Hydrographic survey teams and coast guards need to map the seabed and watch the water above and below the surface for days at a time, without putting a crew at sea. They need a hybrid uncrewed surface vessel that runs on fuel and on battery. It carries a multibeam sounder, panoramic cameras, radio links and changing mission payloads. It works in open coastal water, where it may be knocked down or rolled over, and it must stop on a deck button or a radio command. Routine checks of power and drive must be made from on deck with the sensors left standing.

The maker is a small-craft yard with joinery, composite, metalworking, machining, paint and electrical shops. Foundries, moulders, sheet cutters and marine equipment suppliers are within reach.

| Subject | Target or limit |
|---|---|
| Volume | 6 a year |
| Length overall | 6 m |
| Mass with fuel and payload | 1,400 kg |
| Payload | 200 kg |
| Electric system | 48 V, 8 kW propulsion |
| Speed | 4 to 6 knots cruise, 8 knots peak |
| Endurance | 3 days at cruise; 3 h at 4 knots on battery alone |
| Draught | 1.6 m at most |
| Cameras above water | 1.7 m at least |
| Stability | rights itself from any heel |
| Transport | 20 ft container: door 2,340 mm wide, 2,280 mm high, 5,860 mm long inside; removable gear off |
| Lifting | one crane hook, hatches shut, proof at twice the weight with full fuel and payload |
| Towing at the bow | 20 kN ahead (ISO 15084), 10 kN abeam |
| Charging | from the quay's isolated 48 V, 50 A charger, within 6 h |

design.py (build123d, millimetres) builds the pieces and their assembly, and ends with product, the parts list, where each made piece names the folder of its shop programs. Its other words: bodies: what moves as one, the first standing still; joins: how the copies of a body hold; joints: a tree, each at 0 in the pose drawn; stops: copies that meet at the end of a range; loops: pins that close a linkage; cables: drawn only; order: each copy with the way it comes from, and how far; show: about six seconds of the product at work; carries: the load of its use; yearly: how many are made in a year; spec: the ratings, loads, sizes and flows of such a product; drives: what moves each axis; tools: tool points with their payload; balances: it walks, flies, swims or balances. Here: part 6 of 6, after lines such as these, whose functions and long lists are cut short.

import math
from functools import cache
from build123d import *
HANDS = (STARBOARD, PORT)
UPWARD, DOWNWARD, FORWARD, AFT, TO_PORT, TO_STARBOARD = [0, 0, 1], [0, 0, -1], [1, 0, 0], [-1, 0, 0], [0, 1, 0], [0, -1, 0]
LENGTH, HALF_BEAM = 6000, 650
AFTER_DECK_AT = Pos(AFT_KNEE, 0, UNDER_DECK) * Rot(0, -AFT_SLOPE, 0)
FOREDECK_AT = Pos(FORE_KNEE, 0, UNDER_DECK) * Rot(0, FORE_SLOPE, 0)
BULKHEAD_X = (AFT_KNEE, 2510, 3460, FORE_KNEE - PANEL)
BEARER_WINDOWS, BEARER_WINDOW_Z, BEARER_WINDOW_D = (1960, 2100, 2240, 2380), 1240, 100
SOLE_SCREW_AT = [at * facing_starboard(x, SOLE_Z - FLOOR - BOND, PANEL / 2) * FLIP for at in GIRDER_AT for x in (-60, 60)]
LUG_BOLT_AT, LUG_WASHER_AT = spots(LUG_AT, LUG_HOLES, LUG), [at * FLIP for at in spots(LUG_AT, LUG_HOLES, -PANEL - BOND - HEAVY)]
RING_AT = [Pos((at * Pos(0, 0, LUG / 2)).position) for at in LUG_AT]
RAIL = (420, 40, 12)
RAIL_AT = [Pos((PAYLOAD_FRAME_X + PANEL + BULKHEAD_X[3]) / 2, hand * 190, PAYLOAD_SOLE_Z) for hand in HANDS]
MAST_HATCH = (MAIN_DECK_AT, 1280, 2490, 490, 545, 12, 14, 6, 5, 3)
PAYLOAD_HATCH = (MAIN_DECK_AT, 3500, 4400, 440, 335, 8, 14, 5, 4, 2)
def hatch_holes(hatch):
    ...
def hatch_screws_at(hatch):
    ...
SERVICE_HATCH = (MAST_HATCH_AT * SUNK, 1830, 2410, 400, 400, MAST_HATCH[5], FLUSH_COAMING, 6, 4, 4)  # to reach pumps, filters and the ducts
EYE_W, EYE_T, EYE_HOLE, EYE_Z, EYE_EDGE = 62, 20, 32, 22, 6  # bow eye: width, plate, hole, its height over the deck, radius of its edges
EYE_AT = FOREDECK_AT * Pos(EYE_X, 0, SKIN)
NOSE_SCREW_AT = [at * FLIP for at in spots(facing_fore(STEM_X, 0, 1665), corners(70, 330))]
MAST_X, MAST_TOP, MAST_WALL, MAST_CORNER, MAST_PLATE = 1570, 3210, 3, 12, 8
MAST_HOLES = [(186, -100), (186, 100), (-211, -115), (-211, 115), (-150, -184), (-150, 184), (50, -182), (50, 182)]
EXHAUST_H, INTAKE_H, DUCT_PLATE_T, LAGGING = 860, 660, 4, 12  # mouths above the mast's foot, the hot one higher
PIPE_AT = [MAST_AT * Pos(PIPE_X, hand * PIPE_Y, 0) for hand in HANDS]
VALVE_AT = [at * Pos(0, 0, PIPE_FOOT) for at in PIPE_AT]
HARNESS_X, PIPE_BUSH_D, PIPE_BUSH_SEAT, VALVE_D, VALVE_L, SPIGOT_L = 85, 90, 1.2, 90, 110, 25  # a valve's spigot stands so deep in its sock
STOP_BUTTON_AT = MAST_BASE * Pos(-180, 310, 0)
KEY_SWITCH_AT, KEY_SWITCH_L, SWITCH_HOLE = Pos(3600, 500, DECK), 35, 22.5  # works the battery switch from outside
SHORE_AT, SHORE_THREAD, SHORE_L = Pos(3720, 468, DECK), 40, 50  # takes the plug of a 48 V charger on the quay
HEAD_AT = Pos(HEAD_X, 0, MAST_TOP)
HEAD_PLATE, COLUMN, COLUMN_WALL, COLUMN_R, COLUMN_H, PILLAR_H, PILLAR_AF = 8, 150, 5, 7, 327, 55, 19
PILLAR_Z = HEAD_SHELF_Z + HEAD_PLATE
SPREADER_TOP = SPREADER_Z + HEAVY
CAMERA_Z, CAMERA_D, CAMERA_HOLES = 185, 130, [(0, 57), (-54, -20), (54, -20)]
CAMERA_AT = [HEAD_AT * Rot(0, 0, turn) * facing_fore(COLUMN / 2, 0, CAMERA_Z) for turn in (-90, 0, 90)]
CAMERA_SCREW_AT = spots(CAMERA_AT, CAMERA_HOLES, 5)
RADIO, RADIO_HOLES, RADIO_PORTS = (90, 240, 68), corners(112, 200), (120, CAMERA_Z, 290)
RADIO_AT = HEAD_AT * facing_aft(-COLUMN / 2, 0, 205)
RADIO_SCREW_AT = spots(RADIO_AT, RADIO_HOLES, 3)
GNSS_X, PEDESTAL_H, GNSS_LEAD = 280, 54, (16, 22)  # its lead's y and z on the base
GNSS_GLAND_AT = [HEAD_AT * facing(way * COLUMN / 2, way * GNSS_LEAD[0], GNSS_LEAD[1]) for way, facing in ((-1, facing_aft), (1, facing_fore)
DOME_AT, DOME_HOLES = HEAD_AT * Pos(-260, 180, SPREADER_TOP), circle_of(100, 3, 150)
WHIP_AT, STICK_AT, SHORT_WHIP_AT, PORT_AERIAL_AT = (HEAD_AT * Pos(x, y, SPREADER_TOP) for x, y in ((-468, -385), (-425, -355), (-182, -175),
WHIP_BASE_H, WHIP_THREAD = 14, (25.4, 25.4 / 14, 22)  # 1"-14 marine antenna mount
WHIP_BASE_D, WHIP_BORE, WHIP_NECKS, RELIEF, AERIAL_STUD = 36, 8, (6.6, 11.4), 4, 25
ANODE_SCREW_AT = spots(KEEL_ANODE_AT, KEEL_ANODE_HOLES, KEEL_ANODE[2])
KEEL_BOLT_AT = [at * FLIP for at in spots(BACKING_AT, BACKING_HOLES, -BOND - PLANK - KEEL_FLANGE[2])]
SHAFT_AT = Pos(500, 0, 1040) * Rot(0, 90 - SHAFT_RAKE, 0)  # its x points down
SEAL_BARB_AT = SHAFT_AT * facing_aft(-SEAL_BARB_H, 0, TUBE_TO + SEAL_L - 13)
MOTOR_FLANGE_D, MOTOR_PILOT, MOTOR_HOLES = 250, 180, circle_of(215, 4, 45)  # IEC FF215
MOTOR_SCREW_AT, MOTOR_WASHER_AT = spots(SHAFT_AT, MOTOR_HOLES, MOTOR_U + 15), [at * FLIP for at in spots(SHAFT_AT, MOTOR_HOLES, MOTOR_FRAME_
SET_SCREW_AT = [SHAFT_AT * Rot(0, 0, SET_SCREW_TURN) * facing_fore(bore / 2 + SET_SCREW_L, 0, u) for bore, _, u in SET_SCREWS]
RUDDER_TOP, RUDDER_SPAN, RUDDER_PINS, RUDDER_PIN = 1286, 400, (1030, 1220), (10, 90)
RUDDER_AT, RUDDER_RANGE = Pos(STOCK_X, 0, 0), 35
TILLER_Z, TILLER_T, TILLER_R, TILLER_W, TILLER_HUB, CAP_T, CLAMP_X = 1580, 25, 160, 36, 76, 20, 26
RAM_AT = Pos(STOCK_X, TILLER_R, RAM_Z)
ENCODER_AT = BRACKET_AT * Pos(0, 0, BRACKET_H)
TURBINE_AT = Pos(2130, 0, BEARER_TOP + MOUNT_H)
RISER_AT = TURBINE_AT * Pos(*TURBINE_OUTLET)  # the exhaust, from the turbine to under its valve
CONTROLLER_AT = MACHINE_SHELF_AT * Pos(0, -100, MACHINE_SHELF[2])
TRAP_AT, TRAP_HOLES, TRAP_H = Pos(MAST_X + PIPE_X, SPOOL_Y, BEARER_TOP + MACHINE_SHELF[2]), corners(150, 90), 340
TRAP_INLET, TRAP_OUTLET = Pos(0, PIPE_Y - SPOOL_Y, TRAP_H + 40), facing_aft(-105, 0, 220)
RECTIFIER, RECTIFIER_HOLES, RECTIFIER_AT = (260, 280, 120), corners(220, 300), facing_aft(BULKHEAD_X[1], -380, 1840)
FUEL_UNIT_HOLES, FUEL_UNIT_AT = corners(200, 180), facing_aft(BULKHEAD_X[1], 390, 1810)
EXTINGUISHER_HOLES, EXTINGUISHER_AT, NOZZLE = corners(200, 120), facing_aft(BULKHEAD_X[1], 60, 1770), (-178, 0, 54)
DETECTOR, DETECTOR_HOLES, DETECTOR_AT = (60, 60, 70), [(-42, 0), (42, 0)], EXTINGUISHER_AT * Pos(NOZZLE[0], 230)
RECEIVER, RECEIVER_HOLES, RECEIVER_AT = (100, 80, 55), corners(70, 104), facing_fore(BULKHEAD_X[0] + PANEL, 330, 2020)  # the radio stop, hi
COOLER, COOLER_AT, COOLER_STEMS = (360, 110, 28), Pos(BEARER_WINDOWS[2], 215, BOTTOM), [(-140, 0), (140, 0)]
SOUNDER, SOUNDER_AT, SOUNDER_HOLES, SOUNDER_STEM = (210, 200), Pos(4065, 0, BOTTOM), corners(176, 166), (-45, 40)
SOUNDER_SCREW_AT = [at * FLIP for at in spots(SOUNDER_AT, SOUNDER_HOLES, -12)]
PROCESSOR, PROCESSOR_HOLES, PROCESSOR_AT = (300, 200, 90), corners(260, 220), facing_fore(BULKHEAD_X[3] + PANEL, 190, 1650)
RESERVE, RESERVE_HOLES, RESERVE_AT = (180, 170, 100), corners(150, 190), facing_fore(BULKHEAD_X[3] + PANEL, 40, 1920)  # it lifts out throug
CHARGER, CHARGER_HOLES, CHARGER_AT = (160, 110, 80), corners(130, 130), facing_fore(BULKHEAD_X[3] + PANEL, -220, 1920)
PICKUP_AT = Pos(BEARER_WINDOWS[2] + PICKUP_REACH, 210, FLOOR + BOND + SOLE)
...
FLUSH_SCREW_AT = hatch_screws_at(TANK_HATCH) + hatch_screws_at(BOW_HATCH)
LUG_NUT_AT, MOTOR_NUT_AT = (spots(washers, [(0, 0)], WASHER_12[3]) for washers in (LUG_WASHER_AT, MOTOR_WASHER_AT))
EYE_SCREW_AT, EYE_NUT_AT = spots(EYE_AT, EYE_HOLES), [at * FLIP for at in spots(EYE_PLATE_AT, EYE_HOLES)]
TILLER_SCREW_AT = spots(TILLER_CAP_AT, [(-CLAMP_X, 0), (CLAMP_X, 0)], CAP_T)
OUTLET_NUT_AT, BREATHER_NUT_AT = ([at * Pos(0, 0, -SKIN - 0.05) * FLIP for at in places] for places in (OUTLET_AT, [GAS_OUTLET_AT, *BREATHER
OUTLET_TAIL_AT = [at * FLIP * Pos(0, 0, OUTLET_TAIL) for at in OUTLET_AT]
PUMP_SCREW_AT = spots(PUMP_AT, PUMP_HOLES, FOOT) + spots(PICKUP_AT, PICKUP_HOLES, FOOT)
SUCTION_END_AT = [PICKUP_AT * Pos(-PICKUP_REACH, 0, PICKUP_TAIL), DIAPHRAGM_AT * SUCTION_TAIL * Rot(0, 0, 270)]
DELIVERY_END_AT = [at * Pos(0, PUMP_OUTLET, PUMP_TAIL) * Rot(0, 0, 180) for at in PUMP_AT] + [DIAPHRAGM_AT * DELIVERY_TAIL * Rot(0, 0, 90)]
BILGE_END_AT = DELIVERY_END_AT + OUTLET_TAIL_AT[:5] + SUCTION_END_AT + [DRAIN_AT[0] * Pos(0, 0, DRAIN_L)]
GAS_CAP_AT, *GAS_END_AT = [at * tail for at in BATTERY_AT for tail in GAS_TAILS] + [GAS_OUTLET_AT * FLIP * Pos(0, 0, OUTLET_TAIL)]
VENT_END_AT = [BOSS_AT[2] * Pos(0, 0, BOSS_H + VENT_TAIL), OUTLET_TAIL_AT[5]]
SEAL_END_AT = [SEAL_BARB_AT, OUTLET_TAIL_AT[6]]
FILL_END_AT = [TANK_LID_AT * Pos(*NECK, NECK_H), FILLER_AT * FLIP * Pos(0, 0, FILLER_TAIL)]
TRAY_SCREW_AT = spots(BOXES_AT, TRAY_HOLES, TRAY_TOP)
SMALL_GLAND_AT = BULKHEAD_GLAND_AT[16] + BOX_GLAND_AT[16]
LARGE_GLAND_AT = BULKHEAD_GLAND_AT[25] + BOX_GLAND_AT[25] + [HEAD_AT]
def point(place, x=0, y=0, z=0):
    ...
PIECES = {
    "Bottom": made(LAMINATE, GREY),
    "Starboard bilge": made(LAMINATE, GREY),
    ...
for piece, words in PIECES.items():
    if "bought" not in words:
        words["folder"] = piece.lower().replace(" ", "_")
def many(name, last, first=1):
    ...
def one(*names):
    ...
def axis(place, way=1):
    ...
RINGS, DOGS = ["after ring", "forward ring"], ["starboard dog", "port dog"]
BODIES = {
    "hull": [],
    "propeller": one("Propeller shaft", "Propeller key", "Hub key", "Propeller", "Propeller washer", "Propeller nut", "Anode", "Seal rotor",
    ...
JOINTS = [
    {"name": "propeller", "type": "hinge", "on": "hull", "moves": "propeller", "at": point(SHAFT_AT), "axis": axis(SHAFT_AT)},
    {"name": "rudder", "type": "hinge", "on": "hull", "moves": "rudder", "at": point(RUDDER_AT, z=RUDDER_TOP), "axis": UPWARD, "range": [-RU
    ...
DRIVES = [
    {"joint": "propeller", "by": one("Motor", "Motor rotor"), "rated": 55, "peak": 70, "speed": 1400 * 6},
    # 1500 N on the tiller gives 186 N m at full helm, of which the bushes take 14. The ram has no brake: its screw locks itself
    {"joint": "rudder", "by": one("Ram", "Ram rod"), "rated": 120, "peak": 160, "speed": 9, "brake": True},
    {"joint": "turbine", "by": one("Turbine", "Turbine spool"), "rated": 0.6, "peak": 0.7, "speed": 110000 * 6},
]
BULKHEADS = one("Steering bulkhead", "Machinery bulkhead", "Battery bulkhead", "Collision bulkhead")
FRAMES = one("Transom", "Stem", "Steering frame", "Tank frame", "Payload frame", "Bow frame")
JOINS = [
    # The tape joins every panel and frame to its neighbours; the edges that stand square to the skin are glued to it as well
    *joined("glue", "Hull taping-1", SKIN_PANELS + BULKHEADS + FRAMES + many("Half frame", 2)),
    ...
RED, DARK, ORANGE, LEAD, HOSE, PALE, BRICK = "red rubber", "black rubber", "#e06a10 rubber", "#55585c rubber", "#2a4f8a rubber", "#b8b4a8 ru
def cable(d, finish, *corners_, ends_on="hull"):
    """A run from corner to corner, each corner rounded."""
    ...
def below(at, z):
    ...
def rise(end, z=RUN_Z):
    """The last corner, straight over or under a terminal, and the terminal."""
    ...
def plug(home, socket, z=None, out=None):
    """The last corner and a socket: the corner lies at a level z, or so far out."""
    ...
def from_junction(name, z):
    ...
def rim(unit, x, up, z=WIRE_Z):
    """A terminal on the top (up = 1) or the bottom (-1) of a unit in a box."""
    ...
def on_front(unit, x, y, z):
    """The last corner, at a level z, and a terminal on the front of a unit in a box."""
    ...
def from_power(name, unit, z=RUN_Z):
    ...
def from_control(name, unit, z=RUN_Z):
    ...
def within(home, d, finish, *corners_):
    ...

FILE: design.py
def overboard(k, inboard):
    return point(OUTLET_AT[k], z=-inboard), point(OUTLET_TAIL_AT[k])


def pump_outlet(k, up=0):
    return point(DELIVERY_END_AT[k], z=up)


def past_tank(y):
    """A run from the battery bulkhead to the machinery bulkhead that swings out beside the tank."""
    out = math.copysign(PAST_TANK, y)
    return [(x, across, RUN_Z) for x, across in ((3410, y), (3345, out), (2640, out), (2560, y))]


def into_forepeak(name, x):
    """From the side of the payload bay through the collision bulkhead, and on to x."""
    return [(along, *FORE_WAYS[name][1:]) for along in (BULKHEAD_X[3] - 150, x)]


def from_busbar(k, z):
    """Out of a lug, and up to a level."""
    end, corner = (point(CABLE_LUG_AT[k], 0, BARREL[1] + out, BARREL[2]) for out in (0, 115))
    return end, corner, below(corner, z)


COAX_Z, RADIO_BACK, LOOP_Z, FITTING_H = MAST_TOP + 360, -COLUMN / 2, 108, BOSS_H + 22
COOLER_END = [point(COOLER_AT, x, y, 60) for x, y in COOLER_STEMS]
FAN_LEAD_Z = BOX[2] - 6
FAN_LEAD = (FAN_POINTS[0][0], FAN_POINTS[0][1] - (FAN_CUT - 1) / 2, FAN_LEAD_Z)
FOREPEAK_X, KEY_POLES = point(CHARGER_AT, *CHARGER_SOCKETS["bus"][0])[0], [point(KEY_SWITCH_AT, x, 0, -KEY_SWITCH_L) for x in (-4, 4)]
SHORE_POLES, SHORE_PILOT = (point(SHORE_AT, x, 0, -SHORE_L) for x in (6, -12))
SOUNDER_FUSE = (BLADE_FUSES, POWER_WAYS["sounder"][0], BLADE_FUSES[0][1], UPPER_Z)
AERIAL_LEADS = [(SHORT_WHIP_AT, -AERIAL_STUD, -34), (STICK_AT, -AERIAL_STUD, -20), (WHIP_AT, WHIP_BASE_H + WHIP_THREAD[2] + 3, -6), (PORT_AERIAL_AT, -AERIAL_STUD, 16), (DOME_AT, 0, 34)]

# Rails
#   48 V, 300 A: three batteries in parallel on the busbars -> battery switch with 350 A fuse -> main fuses and minus bar in the power box (70 mm2). All else hangs behind that switch.
#   48 V, 150 A: turbine generator -> rectifier (three single cores of 50 mm2, 122 A each) -> second contactor and 200 A fuse, and minus bar (50 mm2).
#   The rectifier starts the turbine by the same way; if the contactor opens under load, its chopper brakes the spool.
#   48 V, 50 A, from an isolated charger on the quay: shore inlet -> shore relay -> 63 A fuse and minus bar (2 x 10 mm2). The charger's 24 V pilot closes that relay and the battery switch, so that
#   it fills a flat pack in 4 hours and keeps the reserve charged, with the key off and both contactors open. Without the pilot the inlet is dead.
#   24 V, 30 A: 25 A fuse -> service converter, which limits the current -> reserve charger, which charges the reserve battery (2 x 6 mm2) and changes over to it -> blade fuses
#   -> junction block (3 x 6 mm2: supply, pump feed, return), sounder processor, box fans and safety board.
#   The run to the forepeak is 4 x 6 mm2: out to the charger, back to the fuses, pump feed, return. At 30 A it makes 6 W a metre, and warms by 10 K.
#   24 V, 10 A, always on: the reserve charger's permanent output -> two blade fuses -> the pump feeds of the junction block and the safety board. It feeds nothing but the bilge pumps.
#   12 V, 15 A, of which 10 are used: computer converter -> blade fuse -> safety board (in the link of 7 x 2.5 mm2) -> computer, autopilot and switch; the switch feeds the mast harness and the payload socket by PoE.
#   One pole of the key switch on deck latches the battery switch, the other the reserve charger's main output: with the key off only the bilge pumps are live, and the fuel valve is shut.
#   A cable with several cores, which carries supply and return, is drawn as one run
# Loads
#   Motor, 170 A (215 A peak): 300 A fuse -> first contactor -> motor controller (70 mm2) -> three phases (50 mm2); its resolver by its own lead.
#   Ram 4.6 A (12 A peak), coolant pump 2 A, fuel unit 1.3 A, two flap valves 0.5 A, three bilge pumps 1.7 A, rudder encoder, the rectifier's logic: a switched and fused socket each on the junction block.
#   Igniter 150 W, exhaust thermocouple, and the fuel unit's pump speed and valve: a lead each from the rectifier, which reads the spool's speed off the phases. It lights and governs
#   the turbine, and shuts the fuel off at a flame-out, too much heat or too much speed.
#   The forward bilge pump: its own resettable fuse and switch on the safety board. Each pump's level switch also runs it directly.
#   Sounder 2.5 A: its processor, fed from the blade fuses and read by the switch. Box fans 0.1 A: the blade fuses and the safety board.
#   Fuel sender and the batteries' management boards: the autopilot. Cameras, GNSS, aerials and lights: the radio unit, on the mast harness.
#   Radio stop 0.1 A: two more cores of the stop lead, from the loop's supply ahead of all its contacts. It needs neither the computer nor the mast's radio.
#   The stop button, the radio stop, the heat detector, the extinguisher's pressure switch and the board's watchdog relay lie in series with the coils of both contactors and the enable line of the junction block:
#   any of them cuts the motor, the starter, the ram and the fuel, and lets both flaps spring shut, so that the extinguisher's gas stays in the bay.
#   The valve's wrap, the harness, the drain hose and the leads of the valves and the button come off through the service hatch before the mast is lifted.
CABLES = [
    cable(14, RED, *from_busbar(1, 1570), *plug(ISOLATOR_AT, ISOLATOR_SOCKETS["in"], 1570)),
    cable(14, RED, *from_power("battery plus", MAIN_FUSES, 1530), *plug(ISOLATOR_AT, ISOLATOR_SOCKETS["out"], 1530)),
    cable(5, LEAD, *rise(KEY_POLES[0], 2085)[::-1], *plug(ISOLATOR_AT, ISOLATOR_SOCKETS["key"], 2085)),
    cable(5, LEAD, *rise(KEY_POLES[1], 2085)[::-1], (3660, 410, 2085), (3900, 420, 1700), *into_forepeak("key", 4540), (4540, -90, 1420), *plug(CHARGER_AT, CHARGER_SOCKETS["key"], 1700)),
    cable(SHORE_10, ORANGE, *rise(SHORE_POLES)[::-1], (3600, 400, RUN_Z), *from_power("shore", SHORE_RELAY)[::-1]),
    cable(5, LEAD, *rise(SHORE_PILOT, 2060)[::-1], (3590, 380, 2060), *plug(ISOLATOR_AT, ISOLATOR_SOCKETS["shore"], 2060)),
    cable(14, DARK, *from_busbar(0, 1565), *from_power("battery minus", MINUS_BAR, 1565)[::-1]),
    *[cable(14, finish, *from_power(name, unit), (end[0][0], POWER_Y[name], RUN_Z), *end)
      for finish, name, unit in ((RED, "motor plus", CONTACTOR), (DARK, "motor minus", MINUS_BAR)) for end in [plug(CONTROLLER_AT, CONTROLLER_SOCKETS[name], RUN_Z)]],
    cable(12, RED, *from_power("charge plus", TURBINE_CONTACTOR), *plug(RECTIFIER_AT, RECTIFIER_SOCKETS["charge plus"], RUN_Z)),
    cable(12, DARK, *from_power("charge minus", MINUS_BAR), *plug(RECTIFIER_AT, RECTIFIER_SOCKETS["charge minus"], RUN_Z)),
    *[cable(12, ORANGE, *plug(TURBINE_AT, TURBINE_SOCKETS[phase], end[0][2])[::-1], *end) for phase in "UVW" for end in [plug(RECTIFIER_AT, RECTIFIER_SOCKETS[phase], out=120)]],
    *[cable(8, LEAD, *plug(TURBINE_AT, TURBINE_SOCKETS["igniter"], end[0][2])[::-1], *end) for end in [plug(RECTIFIER_AT, RECTIFIER_SOCKETS["igniter"], out=120)]],
    cable(6, LEAD, point(TURBINE_AT, *TURBINE_SOCKETS["heat"][0]), *plug(RECTIFIER_AT, RECTIFIER_SOCKETS["heat"], out=100)),
    cable(6, LEAD, *plug(RECTIFIER_AT, RECTIFIER_SOCKETS["fuel"], 2100)[::-1], *plug(FUEL_UNIT_AT, FUEL_SOCKETS["control"], 2100)),
    *[cable(12, ORANGE, *plug(CONTROLLER_AT, CONTROLLER_SOCKETS[phase], out=95)[::-1], *plug(SHAFT_AT, MOTOR_SOCKETS[phase], out=80)) for phase in "UVW"],
    cable(6, LEAD, *plug(CONTROLLER_AT, CONTROLLER_SOCKETS["resolver"], out=70)[::-1], *plug(SHAFT_AT, MOTOR_SOCKETS["resolver"], out=55)),
    # service power and signals
    cable(THREE_6, DARK, *from_power("service", BLADE_FUSES), *past_tank(POWER_Y["service"]), (1800, POWER_Y["service"], RUN_Z), (1700, POWER_Y["service"], 1650), *from_junction("service", 1650)[::-1]),
    cable(FOUR_6, DARK, *from_power("reserve", BLADE_FUSES, 1620), (3800, FORE_WAYS["reserve"][1], 1620), *into_forepeak("reserve", FOREPEAK_X), point(CHARGER_AT, *CHARGER_SOCKETS["bus"][0])),
    cable(TWIN_6, DARK, point(CHARGER_AT, *CHARGER_SOCKETS["battery"][0]), point(RESERVE_AT, *RESERVE_SOCKETS["lead"][0])),
    cable(SEVEN_2, DARK, *from_power("link", BLADE_FUSES, 1630), *from_control("link", BOARD_UNIT, 1630)[::-1]),
    cable(10, LEAD, *from_control("machinery", BOARD_UNIT), *past_tank(CONTROL_Y["machinery"]), *from_junction("machinery", RUN_Z)[::-1]),
    # what serves the payload bay's pump and sounder runs under its sole and up the port side
    cable(6, DARK, *from_control("pump", BOARD_UNIT, 1610), (3800, 250, 1610), *[(3990, y, z) for y, z in ((250, 1610), (250, 1150), (-45, 1150))], *plug(PUMP_AT[2], PUMP_SOCKETS["lead"], 1150)),
    cable(6, LEAD, *from_control("batteries", AUTOPILOT, 1520), *plug(BATTERY_AT[2], BATTERY_SOCKETS["in"], 1520)),
    *[cable(6, LEAD, *plug(a, BATTERY_SOCKETS["in"], out=45)[::-1], *plug(b, BATTERY_SOCKETS["out"], out=45)) for a, b in zip(BATTERY_AT, BATTERY_AT[1:])],
    cable(6, LEAD, *from_control("sender", AUTOPILOT), (3380, CONTROL_Y["sender"], RUN_Z), (3340, 290, 1650), (3300, 0, 1650), *rise(point(BOSS_AT[1], z=FITTING_H), 1650)),
    cable(8, LEAD, *from_control("sounder", SWITCH, 1650), (3800, 330, 1650), *into_forepeak("network", FOREPEAK_X), point(PROCESSOR_AT, *PROCESSOR_SOCKETS["network"][0])),

    cable(8, DARK, point(POWER_BOX_AT, *on_front(*SOUNDER_FUSE)[1]), *rise(point(POWER_BOX_AT, *on_front(*SOUNDER_FUSE)[0]), 1645)[::-1], (3800, -290, 1645),
          *into_forepeak("supply", FOREPEAK_X), *plug(PROCESSOR_AT, PROCESSOR_SOCKETS["supply"], 1470)),
    cable(10, LEAD, *rise(point(SOUNDER_AT, *SOUNDER_STEM, 50), 1130)[::-1], (4020, 250, 1130), (4020, *FORE_WAYS["head"][1:]), *plug(PROCESSOR_AT, PROCESSOR_SOCKETS["head"], FORE_WAYS["head"][2])),
    cable(14, DARK, *from_control("mast", SWITCH), *[(x, CONTROL_Y["mast"], z) for x, z in ((2000, RUN_Z), (2000, 2050), (1750, 2050))],
          *plug(HARNESS_SOCKET_AT, HARNESS_SOCKETS["plug"], 2050)),
    cable(14, DARK, point(HARNESS_SOCKET_AT, z=-10), (MAST_X + HARNESS_X, 0, MAST_TOP - 90), point(HEAD_AT, z=-90), point(HEAD_AT, z=RADIO_PORTS[0]), point(HEAD_AT, RADIO_BACK, 0, RADIO_PORTS[0])),
    # from the junction block
    cable(8, DARK, *from_junction("ram", STEERING_Z), (1000, 60, STEERING_Z), (850, TILLER_R, 1790), *plug(RAM_AT, RAM_SOCKETS["lead"], 1790), ends_on="ram"),
    cable(6, LEAD, *from_junction("encoder", STEERING_Z), (500, -60, STEERING_Z), (400, 0, 1730), *plug(ENCODER_AT, ENCODER_SOCKETS["lead"], 1730)),
    cable(6, DARK, *from_junction("after pump", STEERING_Z), (1110, 100, STEERING_Z), *plug(PUMP_AT[0], PUMP_SOCKETS["lead"], out=80)),
    cable(6, DARK, *from_junction("middle pump", 1500), (1300, 257, 1500), *plug(DIAPHRAGM_AT, DIAPHRAGM_SOCKETS["lead"], 1500)),
    cable(6, LEAD, *plug(DIAPHRAGM_AT, DIAPHRAGM_SOCKETS["level"], 1400)[::-1], (2288, 280, 1140), *plug(PICKUP_AT, PICKUP_SOCKETS["level"], 1110)),
    cable(6, DARK, *from_junction("tank pump", 1550), (1400, TANK_PUMP_WAY[0], 1550), *[(x, *TANK_PUMP_WAY) for x in (1700, 2560)], *plug(PUMP_AT[1], PUMP_SOCKETS["lead"], TANK_PUMP_WAY[1])),
    cable(6, LEAD, *from_junction("controller", 1620), *plug(CONTROLLER_AT, CONTROLLER_SOCKETS["signals"], 1620)),
    cable(6, DARK, *from_junction("coolant", 1990), (1380, -333, 1990), *plug(COOLANT_AT, COOLANT_SOCKETS["supply"], 1990)),
    *[cable(6, DARK, *from_junction(name, 1945), (1330, hand * 250, 1945), point(at, -180, 0, -32), point(at, -85, 0, -32)) for name, hand, at in zip(("exhaust", "intake"), HANDS, VALVE_AT)],
    cable(6, DARK, *from_junction("stop", RECEIVER_AT.position.Z), point(RECEIVER_AT, *RECEIVER_SOCKETS["loop"][0])),
    cable(6, DARK, point(RECEIVER_AT, *RECEIVER_SOCKETS["button"][0]), *rise(point(STOP_BUTTON_AT, z=-50), RECEIVER_AT.position.Z)),
    cable(6, RED, *from_junction("fire", 2000), (1480, 460, 2000), (2330, 460, 2000), (2400, 420, 2070), *plug(DETECTOR_AT, DETECTOR_SOCKETS["loop"], 2070)),
    cable(6, RED, point(DETECTOR_AT, *DETECTOR_SOCKETS["switch"][0]), point(EXTINGUISHER_AT, *EXTINGUISHER_SOCKETS["switch"][0])),
    cable(6, LEAD, *from_junction("rectifier", 2040), (1400, RECTIFIER_AT.position.Y, 2040), *plug(RECTIFIER_AT, RECTIFIER_SOCKETS["signals"], 2040)),
    cable(6, DARK, *from_junction("fuel", 1970), (1500, FUEL_WAY[0], 1970), *plug(FUEL_UNIT_AT, FUEL_SOCKETS["supply"], 1970)),
    # in the two boxes
    *[within(POWER_BOX_AT, d, RED, rim(MAIN_FUSES, x, -1), rim(unit, x, 1)) for d, unit, name in ((14, CONTACTOR, "motor plus"), (12, TURBINE_CONTACTOR, "charge plus")) for x in POWER_WAYS[name][:1]],
    *[within(POWER_BOX_AT, d, RED, rim(MAIN_FUSES, x0, 1), (x0, y, WIRE_Z), (x1, y, WIRE_Z), rim(unit, x1, 1)) for d, unit, x0, x1, y in ((7, SHORE_RELAY, -95, -35, 132), (6, CONVERTER_24, -145, 0, 147))],
    within(POWER_BOX_AT, 7, DARK, rim(MINUS_BAR, -35, 1), rim(SHORE_RELAY, -35, -1)),
    within(POWER_BOX_AT, 6, DARK, rim(MINUS_BAR, -10, 1), rim(CONVERTER_24, -10, -1)),
    within(POWER_BOX_AT, TWIN_6, DARK, rim(CONVERTER_24, 80, -1), rim(BLADE_FUSES, 80, 1)),
    within(POWER_BOX_AT, 8, DARK, rim(BLADE_FUSES, 155, 1), rim(CONVERTER_12, 155, -1)),
    within(POWER_BOX_AT, 5, DARK, *on_front(BLADE_FUSES, *BLADE_FUSES[0], LOOP_Z)[::-1], *on_front(CONTACTOR, CONTACTOR[0][0], -80, LOOP_Z)),
    within(POWER_BOX_AT, 5, DARK, *on_front(CONTACTOR, CONTACTOR[0][0], -50, LOOP_Z)[::-1], *on_front(TURBINE_CONTACTOR, TURBINE_CONTACTOR[0][0], -50, LOOP_Z)),
    *[within(CONTROL_BOX_AT, d, LEAD, rim(unit, x, 1), rim(COMPUTER, x, -1)) for d, unit, x in ((10, BOARD_UNIT, -120), (6, AUTOPILOT, 25), (6, SWITCH, 90))],
    within(CONTROL_BOX_AT, 10, LEAD, *[(x + way * size[0] / 2, y + 10, WIRE_Z) for ((x, y), size, _), way in ((BOARD_UNIT, 1), (AUTOPILOT, -1))]),
    within(CONTROL_BOX_AT, 5, DARK, rim(BOARD_UNIT, -105, 1), (-105, -3, WIRE_Z), (-105, -3, LOOP_Z), (SWITCH[0][0], -3, LOOP_Z), (*SWITCH[0], LOOP_Z), (*SWITCH[0], TRAY_TOP + SWITCH[1][2])),
    within(CONTROL_BOX_AT, 8, LEAD, rim(SWITCH, PAYLOAD_WAY["payload"][0], -1), (PAYLOAD_WAY["payload"][0], 10 - BOX[1] / 2, WIRE_Z)),
    within(POWER_BOX_AT, 4, DARK, rim(BLADE_FUSES, 110, 1), (110, -5, WIRE_Z), (110, -5, FAN_LEAD_Z), (FAN_POINTS[0][0], -5, FAN_LEAD_Z), FAN_LEAD),
    within(CONTROL_BOX_AT, 4, DARK, rim(BOARD_UNIT, -150, 1), (-150, -5, WIRE_Z), (-150, -5, FAN_LEAD_Z), (FAN_POINTS[0][0], -5, FAN_LEAD_Z), FAN_LEAD),
    # in the head
    within(HEAD_AT, 6, DARK, (COLUMN / 2, 0, CAMERA_Z), (RADIO_BACK, 0, CAMERA_Z)),
    *[within(HEAD_AT, 6, DARK, (0, hand * COLUMN / 2, CAMERA_Z), (0, hand * 14, CAMERA_Z), (RADIO_BACK, hand * 14, CAMERA_Z)) for hand in HANDS],
    *[within(HEAD_AT, 5, DARK, *[(way * x, way * GNSS_LEAD[0], z) for x, z in ((GNSS_X - 38, HEAD_PLATE + PEDESTAL_H), (GNSS_X - 38, GNSS_LEAD[1]), (40, GNSS_LEAD[1]), (40, RADIO_PORTS[0]))],
             (RADIO_BACK, way * GNSS_LEAD[0], RADIO_PORTS[0])) for way in (-1, 1)],
    within(HEAD_AT, 6, DARK, (10, 0, SPREADER_TOP), (10, 0, RADIO_PORTS[2]), (RADIO_BACK, 0, RADIO_PORTS[2])),
    *[within(HEAD_AT, 5, DARK, (20, hand * 85, PILLAR_Z + 22), (20, hand * 14, PILLAR_Z + 22), (20, hand * 14, RADIO_PORTS[2]), (RADIO_BACK, hand * 14, RADIO_PORTS[2])) for hand in HANDS],
    *[cable(6, DARK, *rise(point(at, z=z), COAX_Z)[::-1], *rise(point(RADIO_AT, -y, RADIO[1] / 2, 35), COAX_Z)) for at, z, y in AERIAL_LEADS],
    # fuel; the feed hose and the coolant hoses have screwed or push-in ends, which are left out
    cable(10, DARK, *rise(point(BOSS_AT[0], z=FITTING_H), 1650)[::-1], (2690, *FUEL_WAY), *plug(FUEL_UNIT_AT, FUEL_SOCKETS["in"], FUEL_WAY[1])),
    cable(10, DARK, *plug(FUEL_UNIT_AT, FUEL_SOCKETS["out"], out=60)[::-1], point(TURBINE_AT * SPOOL_AT, z=290), point(TURBINE_AT * SPOOL_AT, z=225)),
    cable(FILL_HOSE[1], DARK, point(FILL_END_AT[0]), *[point(at, z=95) for at in FILL_END_AT], point(FILL_END_AT[1])),
    cable(VENT_HOSE[1], DARK, *rise(point(VENT_END_AT[0]), 2090)[::-1], (3170, 350, 2090), *overboard(5, 130)),
    # coolant: pump, controller, motor, keel cooler, rectifier
    cable(16, HOSE, *plug(COOLANT_AT, COOLANT_SOCKETS["out"], 1460)[::-1], (1310, -270, 1460), *plug(CONTROLLER_AT, CONTROLLER_SOCKETS["in"], out=90)),
    cable(16, HOSE, *plug(CONTROLLER_AT, CONTROLLER_SOCKETS["out"], out=150)[::-1], *plug(SHAFT_AT, MOTOR_SOCKETS["in"], out=105)),
    cable(16, HOSE, *plug(SHAFT_AT, MOTOR_SOCKETS["out"], out=120)[::-1], (BEARER_WINDOWS[1], 50, BEARER_WINDOW_Z), *rise(COOLER_END[0], BEARER_WINDOW_Z)),
    cable(16, HOSE, *rise(COOLER_END[1], BEARER_WINDOW_Z)[::-1], (BEARER_WINDOWS[3], -390, BEARER_WINDOW_Z), (2300, -390, 1450), *plug(RECTIFIER_AT, RECTIFIER_SOCKETS["in"], out=90)),
    cable(16, HOSE, *plug(RECTIFIER_AT, RECTIFIER_SOCKETS["out"], out=90)[::-1], (2300, -280, 1525), *plug(COOLANT_AT, COOLANT_SOCKETS["in"], 1525)),
    # bilge water, the exhaust's drain, which falls all the way, and the shaft seal's vent, which rises all the way
    cable(BILGE_HOSE[1], PALE, pump_outlet(0), pump_outlet(0, 110), *overboard(0, 300)),
    cable(BILGE_HOSE[1], PALE, *rise(pump_outlet(1), 1200)[::-1], (2600, 325, 1500), *overboard(1, 310)),
    cable(BILGE_HOSE[1], PALE, *rise(pump_outlet(2), 1168)[::-1], (4095, 285, 1168), *overboard(2, 245)),
    cable(BILGE_HOSE[1], PALE, *rise(point(SUCTION_END_AT[0]), 1180)[::-1], *rise(point(SUCTION_END_AT[1]), 1500)),
    cable(BILGE_HOSE[1], PALE, pump_outlet(3), pump_outlet(3, 20), *overboard(3, 275)),
    cable(BILGE_HOSE[1], PALE, point(BILGE_END_AT[-1]), point(BILGE_END_AT[-1], z=130), *overboard(4, 200)),
    cable(SEAL_HOSE[1], PALE, point(SEAL_BARB_AT), point(SEAL_BARB_AT, z=120), (1305, 110, 1430), (1400, 320, 1470), *overboard(6, 240)),
    # the batteries' gas, from tee to tee and overboard
    *[cable(GAS_HOSE[1], BRICK, *map(point, GAS_END_AT[k:k + 2])) for k in (0, 2)],
    cable(GAS_HOSE[1], BRICK, point(GAS_END_AT[4]), point(GAS_END_AT[4], z=150), point(GAS_END_AT[5], z=125), point(GAS_END_AT[5])),
]


# ---------------------------------------------------------------- order of assembly
def put(copies, way=UPWARD, travel=1300):
    return {"put": copies, "from": way, "travel": travel}


def each(copies, way=UPWARD, travel=1300):
    return [put([copy], way, travel) for copy in copies]


def lowered(copies, way, travel):
    """Down into the open hull, and home from there."""
    return {"put": copies, "path": [[travel * v for v in way], [0, 0, 1300]]}


def driven(name, places, travel, how=put):
    """Screws, nuts and fittings go in along their own axes; those that lie alike, in one step."""
    steps = {}
    for k, place in enumerate(places, 1):
        steps.setdefault(tuple(axis(place)), []).append(f"{name}-{k}")
    return [how(copies, list(way), travel) for way, copies in steps.items()]


def aside(group, steps, step):
    return [{"group": group, "steps": steps}, {**step, "put": [f"@{group}"]}]


UP_SHAFT, DOWN_SHAFT, OFF_SHAFT = axis(SHAFT_AT), axis(SHAFT_AT, -1), axis(SEAL_BARB_AT)
SKELETON = [
    {"put": one("Bottom")},
    put(many("Keel backing", 2) + many("Pump pad", 2) + one("Pickup pad", "Sounder pad")),
    put(BULKHEADS + FRAMES),
    put(many("Girder", 6) + many("Bearer", 2) + one("Keelson")),
    put(many("Half frame", 2)), lowered(one("Motor frame"), OFF_SHAFT, 60),
    put(many("Cable rack", 2)),
    put(["Knuckle stringer-1"], TO_PORT, 700), put(["Knuckle stringer-2"], TO_STARBOARD, 700),
    put(one("Steering shelf")),
    put(["Side stringer-1"], TO_PORT, 700), put(["Side stringer-2"], TO_STARBOARD, 700),
    put(one("Stern tube"), DOWN_SHAFT, 1300),
    put(one("Rudder tube")),
    {"put": one("Shaft log", "Rudder log"), "in_place": "poured"},
    put(one("Skeg"), TO_PORT, 700),
    put(one("Starboard bilge"), TO_STARBOARD, 700), put(one("Port bilge"), TO_PORT, 700),
    put(one("Starboard side"), TO_STARBOARD, 700), put(one("Port side"), TO_PORT, 700),
    {"put": one("Hull taping"), "in_place": "poured"},
    {"put": one("Starboard chine taping", "Port chine taping", "Starboard knuckle taping", "Port knuckle taping"), "in_place": "poured"},
    # no sole goes in before the seams under it are taped
    put(many("Sole ledge", 2)), put(one("Payload sole")),
]
KEEL = [
    *aside("keel", [{"put": one("Keel fin")}, put(one("Keel flange"), UPWARD, 50), put(one("Ballast plate"), DOWNWARD, 50)], put([], DOWNWARD, 500)),
    *driven("Keel bolt", KEEL_BOLT_AT, 70),
    put(many("Keel anode", 2), DOWNWARD, 500), *driven("Anode screw", ANODE_SCREW_AT, 500),
    put(["Ballast cheek-1"], TO_STARBOARD, 700), put(["Ballast cheek-2"], TO_PORT, 700),
    put(many("Ballast bolt", 4), TO_STARBOARD, 150), put(many("Ballast nut", 4), TO_PORT, 60),
    put(one("Keel cooler", "Sounder"), DOWNWARD, 100),
    put(many("Cooler nut", 2)),
    *driven("Sounder screw", SOUNDER_SCREW_AT, 120),
    *aside("nose", [{"put": one("Nose cap")}, put(one("Nose plate"), AFT, 50)], put([], FORWARD, 100)),
    *driven("Nose screw", NOSE_SCREW_AT, 50),
]
DRIVELINE = [
    put(one("Stern bearing"), DOWN_SHAFT, 130),
    *aside("seal", [{"put": one("Shaft seal", "Seal rotor")}, *each(many("Hose clamp", 2), DOWN_SHAFT, 50), put(["Seal hose end-1"], OFF_SHAFT, 40)], lowered([], UP_SHAFT, 45)),
    *aside("bell", [{"put": one("Bell housing")}, put(one("Thrust housing"), UP_SHAFT, 180), put(one("Bearing outer ring", "Bearing inner ring"), UP_SHAFT, 180),
                    put(one("Thrust cover"), UP_SHAFT, 180), put(many("Housing screw", 4), UP_SHAFT, 180)], lowered([], UP_SHAFT, 180)),
    put(one("Propeller shaft"), DOWN_SHAFT, 1400),
    lowered(one("Locknut"), UP_SHAFT, 150),
    {"put": one("Hub key"), "path": [[12 * v for v in OFF_SHAFT], [150 * v for v in UP_SHAFT], [0, 0, 1300]]},
    lowered(one("Shaft hub"), UP_SHAFT, 150),
    lowered(one("Spider"), UP_SHAFT, 150),
    *aside("motor", [{"put": one("Motor", "Motor rotor")}, put(one("Motor hub"), DOWN_SHAFT, 60), put(["Set screw-3"], axis(SET_SCREW_AT[2]), 30)], lowered([], UP_SHAFT, 110)),
    *driven("Motor screw", MOTOR_SCREW_AT, 340, lowered),
    *[{"put": [f"{name}-{k}"], "path": [[60 * v for v in DOWN_SHAFT], [0, math.copysign(40, y), 0], [0, 0, 1300]]} for name in ("Motor washer", "Motor nut") for k, (_, y) in enumerate(MOTOR_HOLES, 1)],
    *driven("Set screw", SET_SCREW_AT[:2], 85, lowered),
    put(one("Anode"), DOWN_SHAFT, 150),
    put(one("Propeller key"), OFF_SHAFT, 30),
    *each(one("Propeller", "Propeller washer", "Propeller nut"), DOWN_SHAFT, 130),
]
STEERING = [
    *each(many("Lip seal", 2) + ["Rudder bush-2"]),
    put(["Rudder bush-1"], DOWNWARD, 100),
    *aside("rudder", [{"put": one("Rudder stock")}, put(many("Rudder pin", 2), AFT, 100), put(one("Encoder magnet"), UPWARD, 10),
                      put(one("Port rudder half"), TO_PORT, 50), put(one("Starboard rudder half"), TO_STARBOARD, 50)], put([], DOWNWARD, 400)),
    put(one("Thrust collar")),
    put(one("Collar screw"), FORWARD, 30),
    put(one("Tiller")),
    put(one("Tiller cap"), TO_STARBOARD, 30),
    *driven("Tiller screw", TILLER_SCREW_AT, 45),
    put(many("Rudder stop", 2) + one("Ram post")),
    put(many("Stop screw", 2) + many("Post screw", 4)),
    put(one("Ram", "Ram rod")),
    put(many("Ram pin", 2)),
    *each(one("Encoder bracket", "Rudder encoder")),
    put(many("Bracket screw", 2) + many("Encoder screw", 2)),
]
TANK_STEPS = [{"put": one("Tank shell")}, put(many("Tank end", 2) + one("Tank baffle"), UPWARD, 500), put(one("Tank lid"), UPWARD, 50),
              put(many("Tank boss", 3) + one("Tank neck"), UPWARD, 50), put(one("Fuel pick-up", "Fuel sender", "Tank vent"), UPWARD, 500),
              put(one("Vent hose end"), UPWARD, 50), *driven("Tank liner", LINER_AT, 20)]
TURBINE_STEPS = [{"put": one("Turbine", "Turbine spool")}, put(one("Air filter", "Sleeve clamp"), AFT, 100), put(one("Exhaust riser"), AFT, 100),
                 {"put": one("Riser wrap"), "in_place": "wound"}, put(one("Exhaust bellows"), UPWARD, 50)]


def box_steps(name, home, units):
    """An enclosure is fitted out on the bench."""
    def its(piece, places):
        return [f"{piece}-{k}" for k, at in enumerate(places, 1) if all(abs(v) < size for v, size in zip((home.inverse() * at).position, (BOX[0] / 2, BOX[1] / 2 + 1, BOX[2])))]

    return [{"put": one(f"{name} box")}, put(one(f"{name} tray"), FORWARD, 150), put(its("Tray screw", TRAY_SCREW_AT) + units, FORWARD, 150),
            put(its("Unit screw", UNIT_SCREW_AT), FORWARD, 150), put(its("Small gland", SMALL_GLAND_AT) + its("Large gland", LARGE_GLAND_AT), DOWNWARD, 30)]


MACHINERY = [
    put(many("Bilge pump", 3) + one("Bilge pickup", "Diaphragm pump")), *driven("Pump screw", PUMP_SCREW_AT, 130, lowered),
    put(many("Tank sole", 2) + one("Battery sole")), put(many("Sole screw", len(SOLE_SCREW_AT))), put(many("Tank pad", 2) + many("Tank chock", len(CHOCK_AT))),
    *aside("tank", TANK_STEPS, put([])),
    put(many("Tank pad", 4, 3)), put(many("Tank strap", 2)), put(many("Strap screw", 4)),
    *driven("Small gland", BULKHEAD_GLAND_AT[16], 30, lowered), *driven("Large gland", BULKHEAD_GLAND_AT[25], 45, lowered),
    *driven("Skin fitting", OUTLET_AT[:5], 70), *driven("Vent fitting", OUTLET_AT[5:6], 70), *driven("Seal vent", OUTLET_AT[6:], 70), *driven("Skin fitting nut", OUTLET_NUT_AT, 60),
    *driven("Gas outlet", [GAS_OUTLET_AT], 70), *driven("Breather", BREATHER_AT, 30), *driven("Breather nut", BREATHER_NUT_AT, 60),
    *driven("Bilge hose end", BILGE_END_AT[:-2], 40, lowered), {"put": [f"Bilge hose end-{len(BILGE_END_AT) - 1}"], "path": [[0, 0, -40], [200, 0, 0], [0, 0, 1300]]},
    lowered(["Vent hose end-2"], axis(VENT_END_AT[1]), 40), lowered(["Seal hose end-2"], axis(SEAL_END_AT[1]), 40),
    put(one("Machinery shelf")), put(many("Shelf screw", 4)),
    put(one("Motor controller", "Water trap")), put(many("Shelf unit screw", 8)),
    *aside("boot", [{"put": one("Intake boot")}, put(one("Boot clamp"), DOWNWARD, 30)], put([])),
    put(many("Turbine mount", 4)), *aside("turbine", TURBINE_STEPS, put([])), put(many("Mount nut", 4)),
    put(many("Battery", 3)), put(many("Battery screw", 12)), put(many("Busbar", 2)), put(many("Cable lug", 2)),
    put(many("Busbar screw", 4) + many("Terminal screw", 2)), put(many("Busbar cover", 2)),
    *driven("Gas cap", [GAS_CAP_AT], 32, lowered), *[lowered([f"Gas hose end-{k}"], axis(at), 32) for k, at in enumerate(GAS_END_AT, 1)],
    put(many("Payload rail", 2)), put(many("Rail screw", 6)),
    lowered(one("Junction block"), FORWARD, 50), lowered(one("Sight ring", "Sight lid"), AFT, 50),
    put(one("Coolant pump", "Rectifier", "Fuel unit", "Sounder processor", "Battery switch")),
    put(one("Extinguisher", "Reserve battery", "Reserve charger")), put(one("Heat detector", "Radio stop")),
    *aside("power box", box_steps("Power", POWER_BOX_AT, many("Contactor", 2) + one("Shore relay", "Main fuses", "Minus bar", "Service converter", "Computer converter", "Blade fuses")), lowered([], FORWARD, 5)),
    *aside("control box", box_steps("Control", CONTROL_BOX_AT, one("Mission computer", "Autopilot", "Network switch"))
           + [put(copies, FORWARD, 150) for copies in (many("Board post", 6), one("Safety board"), many("Board screw", 6))] + [put(["Harness socket-2"], DOWNWARD, 30)], lowered([], FORWARD, 5)),
    *driven("Wall screw", WALL_SCREW_AT, 145, lowered),
    *[step for k in (1, 2) for step in aside(f"lid {k}", [{"put": [f"Box lid-{k}"]}, put([f"Box fan-{k}", f"Box vent-{k}"], FORWARD, 40), put(many("Fan screw", 8 * k, 8 * k - 7), FORWARD, 30)],
                                             lowered([], FORWARD, 30))],
    put(many("Lid screw", 8), FORWARD, 35),
    put(many("Lug doubler", 2) + many("Lifting lug", 2)),
    *driven("Lug bolt", LUG_BOLT_AT, 110, lowered), *driven("Lug washer", LUG_WASHER_AT, 40, lowered), *driven("Lug nut", LUG_NUT_AT, 40, lowered),
]
DECKS = [
    *aside("main deck", [{"put": one("Main deck")}, put(many("Deck pad", 2) + many("Guide plate", 2) + many("Cleat plate", 4) + one("Filler pad", "Tank coaming"), DOWNWARD, 30),
                         put(one("Tank ledge"), DOWNWARD, 30), put(many("Cleat", 4) + one("Mast coaming", "Payload coaming", "Deck filler", "Key switch", "Shore inlet"), UPWARD, 100),
                         put(many("Filler screw", 3) + many("Cleat screw", 8), UPWARD, 70), put(many("Cleat nut", 8) + ["Button nut-2", "Inlet nut-1"], DOWNWARD, 50)], put([], UPWARD, 300)),
    *aside("foredeck", [{"put": one("Eye plate")}, *each(one("Bow eye", "Foredeck"), axis(EYE_AT), 80), *each(one("Bow coaming", "Bow ledge"), axis(EYE_AT, -1), 40),
                        *driven("Eye screw", EYE_SCREW_AT, 40), *driven("Eye nut", EYE_NUT_AT, 30)], put([], UPWARD, 400)),
    *each(one("After deck", "After coaming", "Fore coaming"), UPWARD, 400),
    {"put": one("Deck taping"), "in_place": "poured"},
    # the fill hose goes in through the tank hatch
    put(["Fill hose end-1"]), {"put": ["Fill hose end-2"], "path": [[0, 0, -60], [0, NECK[1] - FILLER_AT.position.Y, 0], [0, 0, 400]]},
    *[put([f"Ring base-{k}", f"Lifting ring-{k}"], UPWARD, 60) for k in (1, 2)],
]
TOWER_STEPS = [{"put": one("Mast flange")}, put(one("Mast back"), UPWARD, 50), put(one("Mast front"), FORWARD, 250), put(one("Mast cap"), UPWARD, 50)]
MAST_STEPS = [
    {"put": one("Mast hatch")},
    put(many("Guide pin", 2) + one("Hatch beam", "Mast ring", "Service coaming"), DOWNWARD, 80), put(one("Service ledge"), DOWNWARD, 80),
    *aside("tower", TOWER_STEPS, put([], UPWARD, 80)),
    put(one("Stop button") + many("Guide screw", 2), UPWARD, 80), put(["Button nut-1"], DOWNWARD, 60),
    *[{"put": [f"Mast screw-{k}"], "path": [[0, 0, 80], [0, math.copysign(600, y), 0]]} for k, (_, y) in enumerate(MAST_HOLES, 1)],
    put(many("Tie rod", 4) + many("Socket plug", 2) + [f"Large gland-{len(LARGE_GLAND_AT)}"], UPWARD, 50), put(many("Tie rod nut", 4), DOWNWARD, 1150),
    *aside("ducts", [{"put": one("Duct plate")}, *each(one("Pipe gland", "Exhaust pipe", "Intake pipe"), UPWARD, 100), {"put": one("Exhaust wrap"), "in_place": "wound"}],
           {"path": [[55, 0, 0], [0, 0, -1100]]}),
    put(many("Duct screw", 6) + one("Harness socket"), DOWNWARD, 60), put(many("Flap valve", 2), DOWNWARD, 60),
    put(many("Pipe bush", 2), AFT, 60),
    put(one("Drain tail", "Drain plug"), FORWARD, 30), put([f"Bilge hose end-{len(BILGE_END_AT)}"], FORWARD, 40),
    *aside("head base", [{"put": one("Head base")}, put(many("GNSS pedestal", 2), UPWARD, 30), put(many("GNSS antenna", 2), UPWARD, 30), put(many("GNSS screw", 2), DOWNWARD, 100)],
           put([], UPWARD, 400)),
    put(one("Head column"), UPWARD, 400), *driven("Lead gland", GNSS_GLAND_AT, 20, lowered),
    *[put([f"Camera-{k}", f"Camera lens-{k}"], axis(at), 300) for k, at in enumerate(CAMERA_AT, 1)], *driven("Camera screw", CAMERA_SCREW_AT, 40),
    lowered(one("Radio unit"), AFT, 20), *driven("Radio screw", RADIO_SCREW_AT, 100),
    *aside("head shelf", [{"put": one("Head shelf")}, put(many("Side light", 2), UPWARD, 30), put(many("Side light screw", 4), UPWARD, 60)], put([], UPWARD, 60)),
    put(many("Head pillar", 4), UPWARD, 60),
    *aside("spreader", [{"put": one("Spreader")}, put(one("Satellite dome", "Whip base", "Stick antenna", "Short whip", "Port antenna"), UPWARD, 40), put(one("Whip"), UPWARD, 50),
                        put(one("Lantern"), UPWARD, 40), put(many("Spreader fixing", 5) + many("Aerial nut", 4), DOWNWARD, 40), put(one("Coax grommet"), DOWNWARD, 40)], put([], UPWARD, 60)),
    put(many("Spreader screw", 4), UPWARD, 130),
]
MAST_ROW = len(hatch_holes(MAST_HATCH)) // 4  # screws on each side, which come in under the head

CLOSING = [
    put(one("Mast gasket", "Payload gasket", "Tank gasket"), UPWARD, 400), put(one("Fore gasket", "Bow gasket"), axis(FOREDECK_AT), 100), put(one("After gasket"), axis(AFTER_DECK_AT), 100),
    *aside("mast", MAST_STEPS, put([], UPWARD, 300)),
    {"put": one("Valve wrap"), "in_place": "wound"},  # through the service hatch, once both ducts are clamped
    *each(one("Service gasket", "Service hatch"), UPWARD, 100), put(many("Service hatch screw", len(hatch_holes(SERVICE_HATCH))), UPWARD, 40),
    put(one("Payload hatch", "Tank hatch"), UPWARD, 400), put(one("Fore hatch", "Bow hatch"), axis(FOREDECK_AT), 100), put(one("After hatch"), axis(AFTER_DECK_AT), 100),
    *driven("Tank hatch screw", FLUSH_SCREW_AT, 40),
    *[{"put": many("Mast hatch screw", MAST_ROW * (k + 1), MAST_ROW * k + 1), "path": [[0, 0, 80], [1500 * v for v in way]]} for k, way in enumerate((TO_STARBOARD, FORWARD, TO_PORT, AFT))],
    *driven("Payload hatch screw", hatch_screws_at(PAYLOAD_HATCH), 40),
    *driven("Small hatch screw", SMALL_HATCH_SCREW_AT, 40),
    put(many("Hatch dog", 2), UPWARD, 40), put(many("Dog screw", 2), UPWARD, 70),
]


def mouth(k, height):
    """Just inside a pipe's mouth in the mast."""
    return point(PIPE_AT[k], 10 - pipe_reach(height), 0, height)


product = {
    "name": "Hybrid uncrewed surface vessel, 6 m",
    "yearly": 6,
    "pieces": PIECES,
    "bodies": BODIES,
    "joins": JOINS,
    "joints": JOINTS,
    "stops": [{"joint": name, "at": at, "between": [f"Hatch dog-{k}", "Payload hatch-1"]} for k, name in enumerate(DOGS, 1) for at in (0, 180)],
    "loops": [{"between": ["ram rod", "rudder"], "at": point(RAM_AT), "axis": UPWARD}],
    "drives": DRIVES,
    "tools": [{"on": "Payload rail-1", "at": point(RAIL_AT[0], 0, -RAIL_AT[0].position.Y, RAIL[2]), "payload_kg": 200}],
    "carries": [{"on": many("Payload rail", 2), "newtons": 2000}],
    "balances": True,  # it floats; ashore it needs a cradle
    "cables": CABLES,
    "order": SKELETON + KEEL + DRIVELINE + STEERING + MACHINERY + DECKS + CLOSING,
    "show": [{"move": {"turbine": 1440, "propeller": 720}, "seconds": 1, "steady": True},
             {"move": {"turbine": 3600, "propeller": 1800, "rudder": -RUDDER_RANGE}, "seconds": 1.5, "steady": True},
             {"move": {"turbine": 6480, "propeller": 3240, "rudder": RUDDER_RANGE}, "seconds": 2, "steady": True},
             {"move": {"turbine": 7920, "propeller": 3960, "rudder": 0}, "seconds": 1, "steady": True},
             {"move": {"turbine": 9360, "propeller": 3600}, "seconds": 1, "steady": True}],
    "spec": {"size": [LENGTH, 2 * HALF_BEAM, None], "grams": 1400000, "volts": 48, "watts": 8000,
             "hot": {"Exhaust riser-1": 280, "Exhaust pipe-1": 280},
             # each lug's largest share of twice the weight with full tank and full payload, a tow ahead (ISO 15084) and a snatch abeam, full helm in the propeller's wash at 8 knots, and the motor's peak
             "loads": [*[{"on": f"Lifting lug-{k}", "newtons": newtons, "way": UPWARD, "at": point(at)} for k, (at, newtons) in enumerate(zip(RING_AT, (22400, 13000)), 1)],
                       {"on": "Bow eye-1", "newtons": 20000, "way": FORWARD, "at": point(EYE_AT, EYE_HOLE / 2, 0, EYE_Z)},
                       {"on": "Bow eye-1", "newtons": 10000, "way": TO_PORT, "at": point(EYE_AT, 0, 0, EYE_Z + EYE_HOLE / 2)},
                       {"on": "Port rudder half-1", "newtons": 1600, "way": TO_STARBOARD, "at": point(RUDDER_AT, -25, 20, RUDDER_TOP - 190)},
                       {"joint": "propeller", "newton_metres": 70}],
             # the air goes on from the water trap through the machinery bay to the turbine's filter
             "flows": [{"of": "exhaust gas", "bar": 0.05, "in": point(RISER_AT, -10), "out": mouth(0, EXHAUST_H), "bore": 50},
                       {"of": "air", "bar": 0.05, "in": mouth(1, INTAKE_H), "out": point(TRAP_AT * TRAP_OUTLET, z=-10), "bore": 50}]},
}
